Garages that repair small cars need a replacement for the worn universal joint at the foot of the steering column. It carries the driver's torque between the column shaft and the steering gear's pinion shaft, which meet at an angle. It is replaced whole and never greased.

The fitter works in a cramped footwell. The joint can slide onto the column shaft, but the pinion shaft cannot move lengthwise and must be entered from the side. The column's own M8 bolt (17 mm flange) is reused; the pinion's M8 bolt comes with the joint. Both are tightened to 25 N·m.

Everyday torque is up to 10 N·m, reversing, and rises to 50 N·m when power assistance fails. Road water and grit reach the joint. It is a low-price spare, made at 50,000 a year.

| Subject | Target or limit |
|---|---|
| Pinion shaft | 13.6 mm across flats, 18 mm the other way; one edge rounded, the other notched |
| Column shaft | 18 mm round, three equal flats 7.65 mm from the axis; notched at one corner |
| Notches, from where the shaft axes cross | Pinion 44.5 mm, column 65.5 mm, each ±0.5 mm; a quarter turn apart |
| Bolt axes | 11.5 mm from the shaft axis |
| Shaft ends | 10 mm past each notch, towards the joint |
| Bend | Full turns at 35° |
| Free rotation | At most 0.1° |
| Strength at any working bend | 50 N·m without yielding; 150 N·m without fracture |
| Length | At most 145 mm |
| Clear circle, joint straight | 65 mm diameter |
| Mass | At most 0.45 kg |
| Temperature | −25 to +100 °C |
| Fitting | One tool per bolt, used from one side |

The designer's answer:

## What 50 N·m becomes inside a bent joint

The shafts fix both ends and the pivot point. The open choices are how torque crosses the bend, how play is kept out, and how each end grips.

| Way through the bend | Result at the brief's limits |
|---|---|
| Rubber disc | Cannot work at 35° |
| Ball joint with constant speed | Runs evenly, but needs ground tracks and a cage; too dear for a low-price spare |
| Single cross between two yokes | Chosen: four equal bearings and two yokes |

The price of the cross is uneven speed. At 35° the ratio swings from cos 35° = 0.82 to 1/cos 35° = 1.22 in each turn.

The needles' middles lie 15.6 mm from the centre, so opposite bearings are 31.2 mm apart. At full bend the cross carries up to 50/cos 35° = 61 N·m, which puts 61,000/31.2 = 1.96 kN on each bearing. At 150 N·m this becomes 5.87 kN.

## Keeping play out of the steering

Plain bushes are the cheap choice. With 0.05 mm of running clearance, though, two yokes give 2 × 0.05/15.6 rad = 0.37° of free rotation, well over the limit. I use needles.

Nineteen 2 by 4.8 mm needles nearly close the ring between a 14.2 mm race and a 10.19 mm journal. The 0.01 mm of play is worth 0.07° over both yokes, and pressing the cup into its ear takes it up. With 4.2 mm of effective length, the static rating is 44 × (1 − 2/12.2) × 19 × 4.2 × 2 = 5.87 kN. That is just reached at 150 N·m and full bend.

The journal is weakest at its root, 9 mm from the centre. At 50 N·m and full bend the stress there is 1,956 × 6.6/(π × 10.19³/32) = 124 MPa.

## Six millimetres of plate, and what it weighs

Forged yokes would allow a varying wall, but the pinion gap and the sleeve's slit would then need machining on 100,000 yokes a year. Pressed plate gives the U shapes directly, and a restrike sizes the gap.

The ears run from 14.5 to 20.5 mm off the centre and the needles from 13.2 to 18 mm, so the ear backs at most 3.5 of their 4.8 mm. In 5 mm plate with the same outer face, the inner face would move to 15.5 mm. The needles' middle would then sit only 0.1 mm inside the ear. I keep 6 mm, though the joint is then 0.02 kg over its limit. The yokes must lose at least 20 g, or 425 mm² of plate, plus whatever the long yoke's rounder fold adds, away from the ears and clamps; what strength that costs has to be worked out.

## Holding the cups in

| Retention | Consequence |
|---|---|
| Spring ring in a groove | A 1 mm ring over the cup's rim at 19.5 mm, with 1 mm of land outside it, needs a 7 mm ear |
| Stakes | Chosen: ear metal is pushed over the cup's rounded corner at four places, within 6 mm |

Each cup is 0.04 mm tight in its 16 mm bore. It is pressed in until its dome meets the crown on the journal. Thrust then acts on the axis, where it rubs least, and the four domes centre the cross.

## One end slides on, the other swings over

A second closed sleeve would need endwise movement at the pinion, so that end is an open U. Its gap is 13.75 mm, and the bolt closes the cheeks by 0.15 mm onto the flats. The bolt also passes 1.5 mm deep through the shaft's notch, so a loose clamp still cannot slide off. A thread in the cheek would be 6 mm long; a welded nut gives 8.5 mm and needs no second tool. The bolt's 5 mm pilot tip finds the thread by feel.

The column end is a split sleeve, 18.1 mm in diameter with flats 7.7 mm from the axis. Its walls fold inward on themselves to make two lugs with a 3 mm gap between them. One lug holds 11.5 mm of M8 thread; the other clears the bolt and has an 18 mm spot face for its flange.

The opening between the long yoke's arms is 28 mm wide and the clamp yoke's ears are 23 mm, which leaves 2.5 mm each side when straight. The joint turns fully round at bends up to 54°.

## Materials and processes for 50,000 a year

| Piece | Material | Process | What it asks of the shape |
|---|---|---|---|
| Clamp yoke | S355, cold-forming quality | Blank, press, restrike, pierce, ream | One thickness; holes after forming |
| Long yoke | S315MC, which folds flat | Blank, fold lips, press, close on a mandrel, broach, drill, tap, ream, spot-face | A trough that narrows all the way, to come off its mandrel |
| Cross | 16MnCr5 | Drop forge, turn, case harden, grind | Four arms in one plane; root radii |
| Cup, 4 | 16MnCr5 | Draw, iron, case harden, anneal the rim, curl | Even wall, thinner rim |
| Seal, 4 | NBR | Compression mould | Parting at the skirt's outer edge |
| Nut | C10C | Cold form, pierce, tap | Weldable; a pilot to place it |
| Bolt | 23MnB4, class 10.9 | Cold head, roll thread, harden, zinc plate | Radius under the head |
| Needle, 76 | 100Cr6 | Bought | Stock diameter |

## Getting a 38.4 mm cross between ears 29 mm apart

1. Weld the nut to the clamp yoke, before rubber or grease is near.
2. Fill each cup with needles and grease, and curl its lip over them.
3. Tilt the cross, feed one journal deep into its bore, and swing the opposite one in. The ear tips are bevelled 20° inside to give it room.
4. Pass the 15.6 mm seals through the 16 mm bores, press in two cups and stake them.
5. Hook the long yoke over the free journals and repeat.
6. Check drag and play. Plug the shaft seats and threads, then paint the whole joint black, curing below 100 °C.
7. Run in the clamp bolt.

## Check against the brief

| Target | Verdict |
|---|---|
| Pinion shaft | Met: 13.75 mm gap for 13.6 mm, and a round seat 9.08 mm from the axis for the nose at 9 mm |
| Column shaft | Met: 18.1 mm seat for 18 mm, flats 7.7 mm for 7.65 mm |
| Notch positions and quarter turn | Met as drawn: 44.5 and 65.5 mm |
| Bolt axes | Met: 11.5 mm |
| Shaft ends | Met: the pinion's is at 34.5 mm, in cheeks straight from 30 mm; the column's at 55.5 mm, in a sleeve from 54 mm |
| Full turns at 35° | Met: up to 54° |
| Free rotation | Met as drawn: 0.07° before the cups are pressed in, less after; the scatter of unground cups is to be tested |
| 50 N·m without yielding | Missed in the long yoke: I estimate 310 to 320 MPa round the ear bores, against its 315 MPa; to be tested in the clamp yoke, which has 355 MPa |
| 150 N·m without fracture | To be tested: I expect about 1° of lasting twist in each yoke |
| Everyday 10 N·m, reversing; never greased | Not shown: the long yoke sees up to 320 × 10/50 = 64 MPa round its bores, but fatigue at the stakes and the needles' wear in their first grease must be worked out, then tested |
| Length | Met: 56.5 + 74 = 130.5 mm |
| Clear circle | Met by the joint's own parts: 57 mm, set by the clamp bolt's tip; the column bolt's length must be asked of the buyer |
| Mass | Missed: about 0.47 kg |
| −25 to +100 °C, water and grit | Missed for grit at the low end of the seals' tolerances; the rest to be tested, and NBR suits the range |
| One tool per bolt | Met: a socket on the head is enough, as the pinion's nut is welded on and the column's lug is tapped |
| Low price | Not costed: the pieces must be priced at 50,000 a year, and the buyer asked for a target |

These are the weak spots, and all four stay open:

- Tightening may yield the clamps' edges locally. It also tilts the clamp yoke's ears slightly, which loads the needles' ends. Stress and tilt at 25 N·m must be worked out before release, and the shafts' play in their seats cut if either is too high.
- The long yoke's lips fold almost flat. That calls for S315MC, softer than the clamp yoke's S355, and leaves its ears no sure yield margin. It must become S420MC, 31% above my highest estimate, with a rounder fold; the wider sleeve's weight, its release from the mandrel and the reach of the column's own bolt are still to be checked.
- The cups are not ground. They take their roundness from the reamed ears, which back at most 73% of the needles' length. Whether the races stay round enough for 0.1° has to be worked out; if not, they must be ground.
- At the low end of the tolerances the seals have almost no squeeze. Grit could then seize the steering, so their skirts must reach further over the cups; how far has to be worked out, and drag will rise.

The model below does not yet have these changes, each of which holds up release:

- Stronger long yoke.
- Tighter seals.
- Lighter yokes, as 0.45 kg is a limit.

design.py (build123d, millimetres) builds the pieces and their assembly, and ends with product, the parts list, where each made piece names the folder of its shop programs. Its other words: bodies: what moves as one, the first standing still; joins: how the copies of a body hold; joints: a tree, each at 0 in the pose drawn; holds_by: the pair that keeps a setting, or hand, or load; stops: copies that meet at the end of a range; order: each copy with the way it comes from, and how far; show: about six seconds of the product at work; stands: false if it is held, hung or bolted down; mounted: what a wall, door or bench holds; set: formed after fitting; comes_out: pulls right out; part_of: the larger machine; yearly: how many are made in a year; spec: the ratings, loads, sizes and flows of such a product; turn: leaves its place by turning.

FILE: design.py
"""Steering column universal joint: two pressed steel yokes on a forged cross, in four staked needle cups."""
import math
from functools import cache

from build123d import *


# Both yokes: origin at the cross centre, x toward the shaft, ears at +y and -y, the U open toward +z
PLATE, EDGE_R = 6, 0.5
EAR_OUT, BORE_D, BORE_LEAD = 20.5, 16, 0.3
BEVEL_X, BEVEL_ANGLE = 4, 20  # the tip of each ear is coined thinner on its inside, so that the cross swings in
STAKE_ARC, STAKE_REACH, STAKE_DEPTH = 12, 1, 0.8
BOLT_D, BOLT_PITCH, BOLT_CLEAR, BOLT_SPAN = 8, 1.25, 9, 110  # M8, with the medium clearance hole of ISO 273
RUN_OUT, FORM_TOP = 4, 30  # the pressed forms reach past the trimmed edges

# Clamp yoke: its U is restruck to size for a pinion shaft 13.6 by 18 with a round nose; the bolt passes 1.5 deep through a notch in its back
PINION_AF, PINION_PLAY = 13.6, 0.15
CHEEK_OUT = (PINION_AF + PINION_PLAY) / 2 + PLATE
CHEEK_TOP, SEAT_SINK, CLAMP_END = 24.5, 2.2, 56.5
JOG_X, JOG_HOLLOW, JOG_CROWN, BACK_X = 30, 4, 11, 30.5
EAR_R, EAR_X = 11.5, 1
CLAMP_BOLT_X, CLAMP_BOLT_Z = 44.5, 11.5
CLAMP_OUTLINE = [  # x, z, corner radius
    (21, EAR_R, 10), (28, 14.5, 4), (29.5, 19.5, 3), (38, CHEEK_TOP, 3), (54, CHEEK_TOP, 2), (CLAMP_END, 19, 3),
    (CLAMP_END, -18, 1), (BACK_X, -18, 1), (BACK_X, -9.5, 5), (23, -9.5, 8)]

# Long yoke
ARM_R, CROTCH_X, WINDOW_HALF, WINDOW_R = 11, 29.5, 14, 8
SLEEVE_R, SLEEVE_X, SLEEVE_END = 13.5, 54, 74
SLEEVE_IN = SLEEVE_R - PLATE
LUG_X, LUG_Z = 56, 12.5  # each lug is the plate folded inward on itself
SEAM, SEAM_Z = 0.5, 5.5  # below SEAM_Z the fold is shut, and the lip bears on the wall
LUG_GAP = 2 * (SLEEVE_IN - PLATE)
# Takes an 18 mm column shaft with three flats; the bolt passes 1.5 deep through a notch in its upper corner
SOCKET_D, SOCKET_FLAT, MOUTH_D = 18.1, 7.7, 19.5
SLEEVE_BOLT_X, SLEEVE_BOLT_Z = BOLT_SPAN - CLAMP_BOLT_X, 11.5
SPOT_D, SPOT_DEPTH = 18, 1  # a flat seat on the far lug for the flanged head of the car's M8 bolt
# The trough narrows all the way, to come off its mandrel; at its fifth row it necks in to the sleeve
NECK_ROW = 4
TROUGH = [  # x, outer radius of the bottom, height of its centre, outward flare of the walls, the slanting plate's thickness across
    (14, EAR_OUT, -12, 0, PLATE), (22, 19.4, -2.3, 2.5, 6.3), (30, 17.8, 0.5, 7, 6.4), (38, 16.2, 0.2, 8.5, 6.1), (46, 15.2, 0, 6, PLATE),
    (50, 14.5, 0, 3.5, 6.1), (SLEEVE_X, SLEEVE_R, 0, 0, PLATE)]
LONG_OUTLINE = [  # x, z, corner radius
    (40, ARM_R, 30), (LUG_X, LUG_Z - 0.5, 2), (LUG_X, 22, 1), (SLEEVE_END, 22, 1),
    (SLEEVE_END, -20, 1), (CROTCH_X, -20, 1), (CROTCH_X, -10, 7)]

# Bearing cup, measured from its mouth, which is CUP_MOUTH from the cross centre
CUP_MOUTH, CUP_HEIGHT, CUP_SHEET, CUP_PRESS = 11.7, 7.8, 1, 0.04
CUP_CORNER, DOME_R, DOME_TOP, DOME_GROOVE = 1.3, 15, 8.5, 0.4
CUP_D = BORE_D + CUP_PRESS
RACE_D, RACE_Z = 14.2, 1.6  # the wall is ironed to size
LIP_T, LIP_R, LIP_CURL, LIP_LEG = 0.5, 1, 130, 1.1  # the rim is ironed thinner, and curled up to the needles' ends
NEEDLE_D, NEEDLE_L, NEEDLES, NEEDLE_Z, PLAY = 2, 4.8, 19, 1.5, 0.01  # the ear shrinks the race by more than the play

# Cross, measured from its centre
HUB_D, ARM_D, SHOULDER, HUB_FILLET = 16, 14, 9, 1.2
JOURNAL_END, JOURNAL_CHAMFER, JOURNAL_ROOT = 18, 0.2, 0.5
JOURNAL_D = RACE_D - 2 * NEEDLE_D - PLAY
CROWN_R, CROWN_TOP = 8, CUP_MOUTH + DOME_TOP - CUP_SHEET  # a crown on each journal takes the thrust in the middle of the cup's dome

# Seal, measured from the shoulder of the cross
SEAL_D, SEAL_BORE, SEAL_BODY, SEAL_EDGE = 15.6, 9.9, 1.6, 0.7
SKIRT_T, SKIRT_TIP, SKIRT_RISE = 0.8, 0.25, 0.7  # the skirt reaches past the cup's mouth

# Weld nut and clamp bolt
NUT_D, NUT_H, NUT_EDGE, NUT_SINK = 15, 5, 1, 9
SPIGOT_D, SPIGOT_H, SPIGOT_PLAY = 11, 4, 0.15  # centres the nut in the cheek
BOLT_L, THREAD_L, TIP_D, TIP_L, TIP_CONE, TIP_EDGE = 38, 20, 5, 3, 1.5, 0.4
FLANGE_D, FLANGE_H, HEAD_AF, HEAD_H, NECK_R = 17, 2, 13, 7.5, 0.4  # flanged head for a 13 mm socket

UP = (Align.CENTER, Align.CENTER, Align.MIN)


def trough(rows, end=None, crease=0):
    """A solid U through rows of (x, radius, centre, flare), creased at one of them, run out straight past the ears, and on to end."""
    sections = []
    for x, radius, centre, flare in rows:
        y, z = radius * math.cos(math.radians(flare)), centre - radius * math.sin(math.radians(flare))
        mouth = y + (FORM_TOP - z) * math.tan(math.radians(flare))
        with BuildSketch(Plane.YZ.offset(x)) as section:
            with BuildLine():
                Polyline((y, z), (mouth, FORM_TOP), (-mouth, FORM_TOP), (-y, z))
                ThreePointArc((-y, z), (0, centre - radius), (y, z))
            make_face()
        sections.append(section.sketch.face())
    with BuildPart() as form:
        if crease:
            loft(sections[:crease + 1])
        loft(sections[crease:])
        extrude(sections[0], rows[0][0] + ARM_R + RUN_OUT, (-1, 0, 0))
        if end:
            extrude(sections[-1], end - rows[-1][0], (1, 0, 0))
    return form.part


def outline(corners, ear_r, ear_x=0):
    """A yoke seen from the side, from the top of its round-ended ear through the corners to the underside."""
    with BuildSketch(Plane.XZ) as side:
        with BuildLine():
            FilletPolyline((ear_x, ear_r), *[c[:2] for c in corners], (ear_x, -ear_r), radius=[c[2] for c in corners])
            ThreePointArc((ear_x, -ear_r), (ear_x - ear_r, 0), (ear_x, ear_r))
        make_face()
    return side.sketch


def tip_bevels():
    """The wedge that is pressed in between the tips of a yoke's ears."""
    inside, length = EAR_OUT - PLATE, ARM_R + RUN_OUT - BEVEL_X
    spread = inside + length * math.tan(math.radians(BEVEL_ANGLE))
    with BuildPart() as wedge:
        with BuildSketch(Plane.XY.offset(FORM_TOP)):
            Polygon((-BEVEL_X, -inside), (-BEVEL_X, inside), (-BEVEL_X - length, spread), (-BEVEL_X - length, -spread), align=None)
        extrude(amount=-FORM_TOP - EAR_R - 0.2)
    return wedge.part


def bored(pressing):
    """The ears with their tips bevelled, and both cup bores in line, each with a lead-in."""
    with BuildPart() as yoke:
        add(pressing)
        add(tip_bevels(), mode=Mode.SUBTRACT)
        with Locations(Plane.XZ.offset(EAR_OUT), Plane.ZX.offset(EAR_OUT)):
            CounterSinkHole(BORE_D / 2, BORE_D / 2 + BORE_LEAD, EAR_OUT, counter_sink_angle=90)
    return yoke.part


def staked(pressing):
    """Four dents round each bore push lugs of the ear over the corner of its cup."""
    bore, floor = BORE_D / 2, EAR_OUT - STAKE_DEPTH
    with BuildPart() as dent:
        with BuildSketch(Plane.XZ):
            Polygon((bore - 0.5, floor), (bore + 0.5, floor), (bore + 1.5, EAR_OUT + 0.5), (bore - 0.5, EAR_OUT + 0.5), align=None)
        revolve(revolution_arc=STAKE_ARC)
    with BuildPart() as lug:
        with BuildSketch(Plane.XZ):
            with Locations((bore - STAKE_REACH, floor)):
                Rectangle(STAKE_REACH + 0.3, CUP_CORNER, align=(Align.MIN, Align.MAX))
            with Locations((CUP_D / 2 - CUP_CORNER, CUP_MOUTH + CUP_HEIGHT - CUP_CORNER)):
                Circle(CUP_CORNER, mode=Mode.SUBTRACT)
        revolve(revolution_arc=STAKE_ARC)
    places = [Rot(ear, 0, angle - STAKE_ARC / 2) for ear in (90, -90) for angle in range(45, 360, 90)]
    with BuildPart() as yoke:
        add(pressing)
        add([place * dent.part for place in places], mode=Mode.SUBTRACT)
        add([place * lug.part for place in places])
    return yoke.part


@cache
def clamp_form(inset):
    """The clamp yoke's skin, inset into the plate: a U whose cheeks step out to the ears in two arcs."""
    steepest = math.acos(1 - (EAR_OUT - CHEEK_OUT) / (JOG_HOLLOW + JOG_CROWN))
    crest = JOG_X - (JOG_HOLLOW + JOG_CROWN) * math.sin(steepest)
    rows = []
    for k in range(-8, 9):
        angle = steepest * (1 - abs(k) / 8)
        sin, cos = math.sin(angle), math.cos(angle)
        if k < 0:
            x, half = crest + JOG_CROWN * sin, EAR_OUT - JOG_CROWN * (1 - cos)
        else:
            x, half = JOG_X - JOG_HOLLOW * sin, CHEEK_OUT + JOG_HOLLOW * (1 - cos)
        rows.append((x - inset * sin, half - inset * cos, -SEAT_SINK - 1.3 * (half - CHEEK_OUT), 0))
    return trough(rows, CLAMP_END + RUN_OUT)


def clamp_pressing():
    """The clamp yoke before it is staked."""
    with BuildPart() as yoke:
        add(clamp_form(0))
        add(clamp_form(PLATE), mode=Mode.SUBTRACT)
        extrude(outline(CLAMP_OUTLINE, EAR_R, EAR_X), EAR_OUT + 1, both=True, mode=Mode.INTERSECT)
        fillet(yoke.edges(Select.NEW), EDGE_R)
        with Locations(Plane.XZ):
            with Locations((CLAMP_BOLT_X, CLAMP_BOLT_Z)):
                Hole(BOLT_CLEAR / 2)
                Cylinder(SPIGOT_D / 2, EAR_OUT, align=UP, mode=Mode.SUBTRACT)
    return bored(yoke.part)


def make_clamp_yoke():
    return staked(clamp_pressing())


def socket(stock=0):
    """The section of the column shaft: a circle with three flats."""
    with BuildSketch(Plane.YZ.offset(CROTCH_X)) as profile:
        Circle(SOCKET_D / 2 - stock)
        RegularPolygon(SOCKET_FLAT - stock, 3, major_radius=False, rotation=90, mode=Mode.INTERSECT)
    return profile.sketch


def sleeve():
    """The sleeve before its socket is cut: a round back, and both walls folded inward, with the clamping gap between their lips."""
    with BuildPart() as folded:
        with BuildSketch(Plane.YZ.offset(SLEEVE_X)):
            with BuildLine():
                back = CenterArc((0, 0), SLEEVE_R, -90, 90)
                fold = CenterArc((SLEEVE_IN, LUG_Z), PLATE, 0, 180)
                seat = CenterArc((0, 0), SLEEVE_IN, -90, 90)
                Line(back @ 1, fold @ 0)
                Polyline(fold @ 1, (LUG_GAP / 2, 0), seat @ 1)
                Line(seat @ 0, back @ 0)
            make_face()
            with Locations((SLEEVE_IN - SEAM / 2, (SEAM_Z + LUG_Z) / 2)):
                SlotCenterToCenter(LUG_Z - SEAM_Z, SEAM, rotation=90, mode=Mode.SUBTRACT)
            mirror(about=Plane.YZ)
        extrude(amount=SLEEVE_END + RUN_OUT - SLEEVE_X)
    return folded.part


def before_lips():
    """The lips begin at LUG_X; up to there the sleeve is a plain U."""
    return Solid.make_box(LUG_X - SLEEVE_X, 2 * SLEEVE_IN, FORM_TOP, Plane((SLEEVE_X, -SLEEVE_IN, 0)))


def long_form(inside=False):
    """The skin of the long yoke's trough, or its inside."""
    return trough([(x, radius - wall * inside, centre, flare) for x, radius, centre, flare, wall in TROUGH], crease=NECK_ROW)


def window():
    """The opening between the long yoke's arms, in which the clamp yoke swings."""
    with BuildPart() as room:
        with BuildSketch():
            RectangleRounded(2 * CROTCH_X, 2 * WINDOW_HALF, WINDOW_R)
        extrude(amount=FORM_TOP, both=True)
    return room.part


def long_pressing():
    """The long yoke before it is staked."""
    with BuildPart() as yoke:
        add(long_form())
        add(long_form(inside=True), mode=Mode.SUBTRACT)
        add(sleeve())
        extrude(outline(LONG_OUTLINE, ARM_R), EAR_OUT + 1, both=True, mode=Mode.INTERSECT)
        rim = yoke.edges(Select.NEW)
        arms = rim.filter_by(lambda e: e.center().X < SLEEVE_X - 0.01)
        ends = rim.filter_by(lambda e: e.center().X > SLEEVE_X + 0.01 and (abs(e.center().Y) > SLEEVE_IN + 1 or abs(e.center().Z) > LUG_Z + 0.5))
        fillet(arms + ends, EDGE_R)
        add([window(), before_lips()], mode=Mode.SUBTRACT)
        extrude(socket(), SLEEVE_END, (1, 0, 0), mode=Mode.SUBTRACT)
        with Locations(Plane.YZ.offset(SLEEVE_END)):
            CounterSinkHole(SLEEVE_IN - 0.5, MOUTH_D / 2, SLEEVE_END - SLEEVE_X, counter_sink_angle=90)
        with Locations(Plane.XZ):  # M8 through the near lug; the far one clears the bolt
            with Locations((SLEEVE_BOLT_X, SLEEVE_BOLT_Z)):
                Hole(BOLT_D / 2)
                Cylinder(BOLT_CLEAR / 2, EAR_OUT, align=(Align.CENTER, Align.CENTER, Align.MAX), mode=Mode.SUBTRACT)
            with Locations((SLEEVE_BOLT_X, SLEEVE_BOLT_Z, -SLEEVE_R)):
                Cylinder(SPOT_D / 2, 2 * SPOT_DEPTH, mode=Mode.SUBTRACT)
    return bored(yoke.part)


def make_long_yoke():
    return staked(long_pressing())


def cross_of(arm):
    """A ball hub with four of these arms, along y and z."""
    with BuildPart() as cross:
        Sphere(HUB_D / 2, rotation=(0, 90, 0))
        add([Rot(angle, 0, 0) * arm for angle in range(0, 360, 90)])
        fillet(cross.edges().filter_by(GeomType.ELLIPSE), HUB_FILLET)
    return cross.part


def make_cross():
    with BuildPart() as arm:
        Cylinder(ARM_D / 2, SHOULDER, align=UP)
        Cylinder(JOURNAL_D / 2, JOURNAL_END, align=UP)
        fillet(arm.edges(Select.NEW).sort_by(Axis.Z)[-1], JOURNAL_ROOT)
        chamfer(arm.edges().sort_by(Axis.Z)[-1], JOURNAL_CHAMFER)
        with Locations((0, 0, CROWN_TOP - CROWN_R)):
            Sphere(CROWN_R, math.degrees(math.asin(1 - (CROWN_TOP - JOURNAL_END) / CROWN_R)), align=None)
    return cross_of(arm.part)


def cup_base(inset):
    """The line of the cup's base, inset into the sheet: from the wall over the raised ring and through the groove to the top of the dome."""
    corner, dome = Vector(CUP_D / 2 - CUP_CORNER, CUP_HEIGHT - CUP_CORNER), Vector(0, DOME_TOP - DOME_R)
    a, b, c = CUP_CORNER + DOME_GROOVE, DOME_R + DOME_GROOVE, (corner - dome).length
    groove = dome + (corner - dome).rotate(Axis.Z, math.degrees(math.acos((b * b + c * c - a * a) / (2 * b * c)))) * (b / c)
    with BuildLine() as base:
        ring = TangentArc((CUP_D / 2 - inset, corner.Y), corner + (groove - corner) * ((CUP_CORNER - inset) / a), tangent=(0, 1))
        dip = TangentArc(ring @ 1, dome + (groove - dome) * ((DOME_R - inset) / b), tangent=ring % 1)
        TangentArc(dip @ 1, (0, DOME_TOP - inset), tangent=dip % 1)
    return base.line


def cup_form(inset, wall):
    """What the cup's outside or inside encloses; wall is its line of (r, z), from the rim up."""
    with BuildPart() as form:
        with BuildSketch(Plane.XZ):
            with BuildLine():
                add(cup_base(inset))
                Polyline((0, DOME_TOP - inset), (0, wall[0][1]), *wall, (CUP_D / 2 - inset, CUP_HEIGHT - CUP_CORNER))
            make_face()
        revolve()
    return form.part


def cup_outside(rim):
    return cup_form(0, [(CUP_D / 2, rim)])


def cup_inside(rim):
    thin = CUP_D / 2 - LIP_T
    return cup_form(CUP_SHEET, [(thin, rim), (thin, RACE_Z - 0.4), (RACE_D / 2, RACE_Z), (RACE_D / 2, NEEDLE_Z + NEEDLE_L)])


def make_cup():
    with BuildPart() as cup:
        add(cup_outside(LIP_R))
        add(cup_inside(0), mode=Mode.SUBTRACT)
        with BuildSketch(Plane.XZ):
            with BuildLine():
                curls = [CenterArc((CUP_D / 2 - LIP_R, LIP_R), radius, 0, -LIP_CURL) for radius in (LIP_R, LIP_R - LIP_T)]
                outer, inner = (curl @ 1 + (curl % 1) * LIP_LEG for curl in curls)
                Polyline(curls[0] @ 1, outer, inner, curls[1] @ 1)
                Line(curls[0] @ 0, curls[1] @ 0)
            make_face()
        revolve()
    return cup.part


def make_needle():
    with BuildPart() as needle:
        Cylinder(NEEDLE_D / 2, NEEDLE_L, align=UP)
        fillet(needle.edges().filter_by(GeomType.CIRCLE), 0.3)
    return needle.part


def make_seal():
    """As moulded: its body sits on the shoulder and grips the journal; only its thin skirt meets the cup, whose corner spreads it."""
    bore, rim, tip = SEAL_BORE / 2, SEAL_D / 2, CUP_MOUTH - SHOULDER + SKIRT_RISE
    with BuildPart() as seal:
        with BuildSketch(Plane.XZ):
            Polygon((bore + SEAL_EDGE, 0), (ARM_D / 2, 0), (rim, SEAL_EDGE), (rim, tip), (rim - SKIRT_TIP, tip),
                    (rim - SKIRT_T, tip - SKIRT_T + SKIRT_TIP), (rim - SKIRT_T, SEAL_BODY), (bore, SEAL_BODY), (bore, SEAL_EDGE), align=None)
        revolve()
    return seal.part


def make_nut():
    """Stands on the cheek at z = 0."""
    with BuildPart() as nut:
        Cylinder(NUT_D / 2, NUT_H, align=UP)
        fillet(nut.edges().sort_by(Axis.Z)[-1], NUT_EDGE)
        with Locations((0, 0, -SPIGOT_H)):
            Cylinder((SPIGOT_D - SPIGOT_PLAY) / 2, SPIGOT_H, align=UP)
        with Locations((0, 0, NUT_H)):
            CounterSinkHole(BOLT_D / 2, NUT_SINK / 2, counter_sink_angle=90)
    return nut.part


def make_bolt():
    """The flange bears at z = 0, and the shank points to +z."""
    with BuildPart() as bolt:
        with BuildSketch(Plane.XZ):
            Polygon((0, -FLANGE_H), (FLANGE_D / 2, -FLANGE_H), (FLANGE_D / 2, 0), (BOLT_D / 2, 0), (BOLT_D / 2, BOLT_L - TIP_L - TIP_CONE),
                    (TIP_D / 2, BOLT_L - TIP_L), (TIP_D / 2, BOLT_L), (0, BOLT_L), align=None)
        revolve()
        fillet(bolt.edges().filter_by_position(Axis.Z, 0, 0).filter_by(GeomType.CIRCLE).sort_by(SortBy.RADIUS)[0], NECK_R)
        chamfer(bolt.edges().sort_by(Axis.Z)[-1], TIP_EDGE)
        with BuildSketch(Plane.XY.offset(-HEAD_H)):
            RegularPolygon(HEAD_AF / 2, 6, major_radius=False)
        extrude(amount=HEAD_H - FLANGE_H)
    return bolt.part


CENTRE = (0, 0, EAR_OUT)
JOURNALS = [Pos(CENTRE) * Rot(angle, 0, 0) for angle in (0, 180, 90, -90)]  # the first two run in the clamp yoke
BOLT_AT = (-CLAMP_BOLT_X, -CLAMP_BOLT_Z, EAR_OUT - CHEEK_OUT)

if __name__ == "__main__":
    cup, needle, seal = make_cup(), make_needle(), make_seal()
    ring = PolarLocations((RACE_D - NEEDLE_D) / 2, NEEDLES).locations
    assembly = Compound(children=[
        Location(CENTRE, (90, 0, 180)) * make_clamp_yoke(),  # Clamp yoke-1
        Location(CENTRE) * make_long_yoke(),  # Long yoke-1
        Location(CENTRE) * make_cross(),  # Cross-1
        *[journal * Pos(0, 0, CUP_MOUTH) * cup for journal in JOURNALS],  # Cup
        *[journal * Pos(0, 0, SHOULDER) * seal for journal in JOURNALS],  # Seal
        *[journal * Pos(0, 0, CUP_MOUTH + NEEDLE_Z) * place * needle for journal in JOURNALS for place in ring],  # Needle
        Location(BOLT_AT) * Pos(0, 0, 2 * CHEEK_OUT) * make_nut(),  # Nut-1
        Location(BOLT_AT) * make_bolt(),  # Bolt-1
    ])


def needles(n):
    return [f"Needle-{(n - 1) * NEEDLES + k + 1}" for k in range(NEEDLES)]


def bearing(n):
    return [f"Cup-{n}", *needles(n)]


def fit_bearing(n):
    """A cup is filled with needles and its lip curled; the seal goes in through the ear, and the cup is pressed in until its dome bears on the journal's crown."""
    # the needles stand in lithium grease, which is not drawn
    out = Plane(JOURNALS[n - 1]).z_dir
    first, *rest = needles(n)
    load = [{"put": some, "from": list(-out), "travel": 12} for some in ([first], rest[::2], rest[1::2])]
    return [{"put": [f"Seal-{n}"], "from": list(out), "travel": 15},
            {"group": f"bearing {n}", "steps": [{"put": [f"Cup-{n}"]}, *load]},
            {"put": [f"@bearing {n}"], "from": list(out), "travel": 15}]


def steering(turn):
    """How far the cross has rocked in each yoke when the bent joint has turned so far."""
    bend, angle = math.radians(WORKING_BEND), math.radians(turn)
    return {"swing": math.degrees(math.atan(math.tan(bend) * math.sin(angle))), "nod": -math.degrees(math.asin(math.sin(bend) * math.cos(angle)))}


SWING, NOD, WORKING_BEND = [-97, 95.5], [-124.5, 116.5], 35  # each range with the other at 0; it turns right round at a bend of up to 54

product = {
    "name": "Steering column universal joint",
    "yearly": 50000,
    "part_of": "car steering column",
    "stands": False,
    "mounted": ["Clamp yoke-1"],  # in the car each yoke is clamped to a shaft and turns with it

    "pieces": {
        # The whole joint gets one coat of black paint after staking, cured under 100 C, with its shaft seats and threads plugged
        "Clamp yoke": {"folder": "clamp_yoke", "material": "structural steel S355", "finish": "black paint", "set": True},
        "Long yoke": {"folder": "long_yoke", "material": "structural steel S315MC", "finish": "black paint", "set": True},
        "Cross": {"folder": "cross", "material": "case-hardening steel 16MnCr5", "finish": "black paint"},
        "Cup": {"folder": "cup", "material": "case-hardening steel 16MnCr5", "finish": "black paint", "set": True},
        "Seal": {"folder": "seal", "material": "rubber NBR", "finish": "black rubber"},
        "Needle": {"bought": "needle roller 2 x 4.8 G2", "material": "bearing steel 100Cr6", "finish": "steel"},
        "Nut": {"folder": "nut", "material": "cold-heading steel C10C", "finish": "black paint",
                "threads": [{"male": False, "d": BOLT_D, "pitch": BOLT_PITCH, "from": [0, 0, -SPIGOT_H], "to": [0, 0, NUT_H]}]},
        # Class 10.9, tightened to 25 N m; its thread carries a dry locking patch, which is not drawn
        "Bolt": {"folder": "bolt", "material": "bolt steel 23MnB4", "finish": "zinc steel",
                 "threads": [{"male": True, "d": BOLT_D, "pitch": BOLT_PITCH, "from": [0, 0, BOLT_L - THREAD_L], "to": [0, 0, BOLT_L - TIP_L - TIP_CONE]}]},
    },
    "bodies": {
        "clamp yoke": ["Clamp yoke-1", "Nut-1", *bearing(1), *bearing(2)],
        "cross": ["Cross-1", "Seal-1", "Seal-2", "Seal-3", "Seal-4"],
        "long yoke": ["Long yoke-1", *bearing(3), *bearing(4)],
        "bolt": ["Bolt-1"],
    },
    "joins": [["Nut-1", "Clamp yoke-1", "weld"],  # projection weld; the ring under the nut that melts into it is not drawn
              *[["Clamp yoke-1" if n < 3 else "Long yoke-1", f"Cup-{n}", how] for n in (1, 2, 3, 4) for how in ("press", "stake")]],

    "joints": [  # the seals' drag steadies a loose joint; in the car the two shafts hold the bend
        {"name": "swing", "type": "hinge", "on": "clamp yoke", "moves": "cross", "at": CENTRE, "axis": [0, 0, 1], "range": SWING, "holds_by": ["Seal-1", "Cup-1"]},
        {"name": "nod", "type": "hinge", "on": "cross", "moves": "long yoke", "at": CENTRE, "axis": [0, 1, 0], "range": NOD, "holds_by": ["Seal-3", "Cup-3"]},
        {"name": "clamp", "type": "screw", "on": "clamp yoke", "moves": "bolt", "at": BOLT_AT, "axis": [0, 0, 1], "pitch": BOLT_PITCH,
         "range": [-3600, 0], "comes_out": True},
    ],
    "stops": [*[{"joint": joint, "at": at, "between": ["Long yoke-1", "Clamp yoke-1"]} for joint, ends in (("swing", SWING), ("nod", NOD)) for at in ends],
              {"joint": "clamp", "at": 0, "between": ["Bolt-1", "Clamp yoke-1"]}],
    "order": [
        {"put": ["Clamp yoke-1"]},
        {"put": ["Nut-1"], "from": [0, 0, 1], "travel": 10},
        # one journal goes deep into its bore, and the opposite one swings in over the other ear
        {"put": ["Cross-1"], "turn": {"at": [-14.4, 0, EAR_OUT + 12.5], "axis": [0, -1, 0], "angle": 25.4}, "path": [[2, 0, -3.7], [5.6, 0, -7.1], [25, 0, 0]]},
        *fit_bearing(1), *fit_bearing(2),
        {"put": ["Long yoke-1"], "turn": {"at": [13, 12.6, EAR_OUT], "axis": [0, 0, 1], "angle": 25.1}, "path": [[0.35, 3, 0], [3.1, 12.4, 0], [22, 10.3, 0]]},
        *fit_bearing(3), *fit_bearing(4),
        {"put": ["Bolt-1"], "from": [0, 0, -1], "travel": 40},
    ],
    "show": [{"move": {"swing": 55}, "seconds": 0.6}, {"move": {"swing": -55}, "seconds": 1}, {"move": steering(0), "seconds": 0.8},
             *[{"move": steering(turn), "seconds": 0.2, "steady": True} for turn in range(20, 361, 20)]],
    "spec": {"size": [CLAMP_END + SLEEVE_END, None, None], "mates": [["Long yoke-1", "M8"]],
             "loads": [{"on": "Long yoke-1", "newtons": 250, "way": [0, 0, 1], "at": [0, 200, EAR_OUT]}]},
}
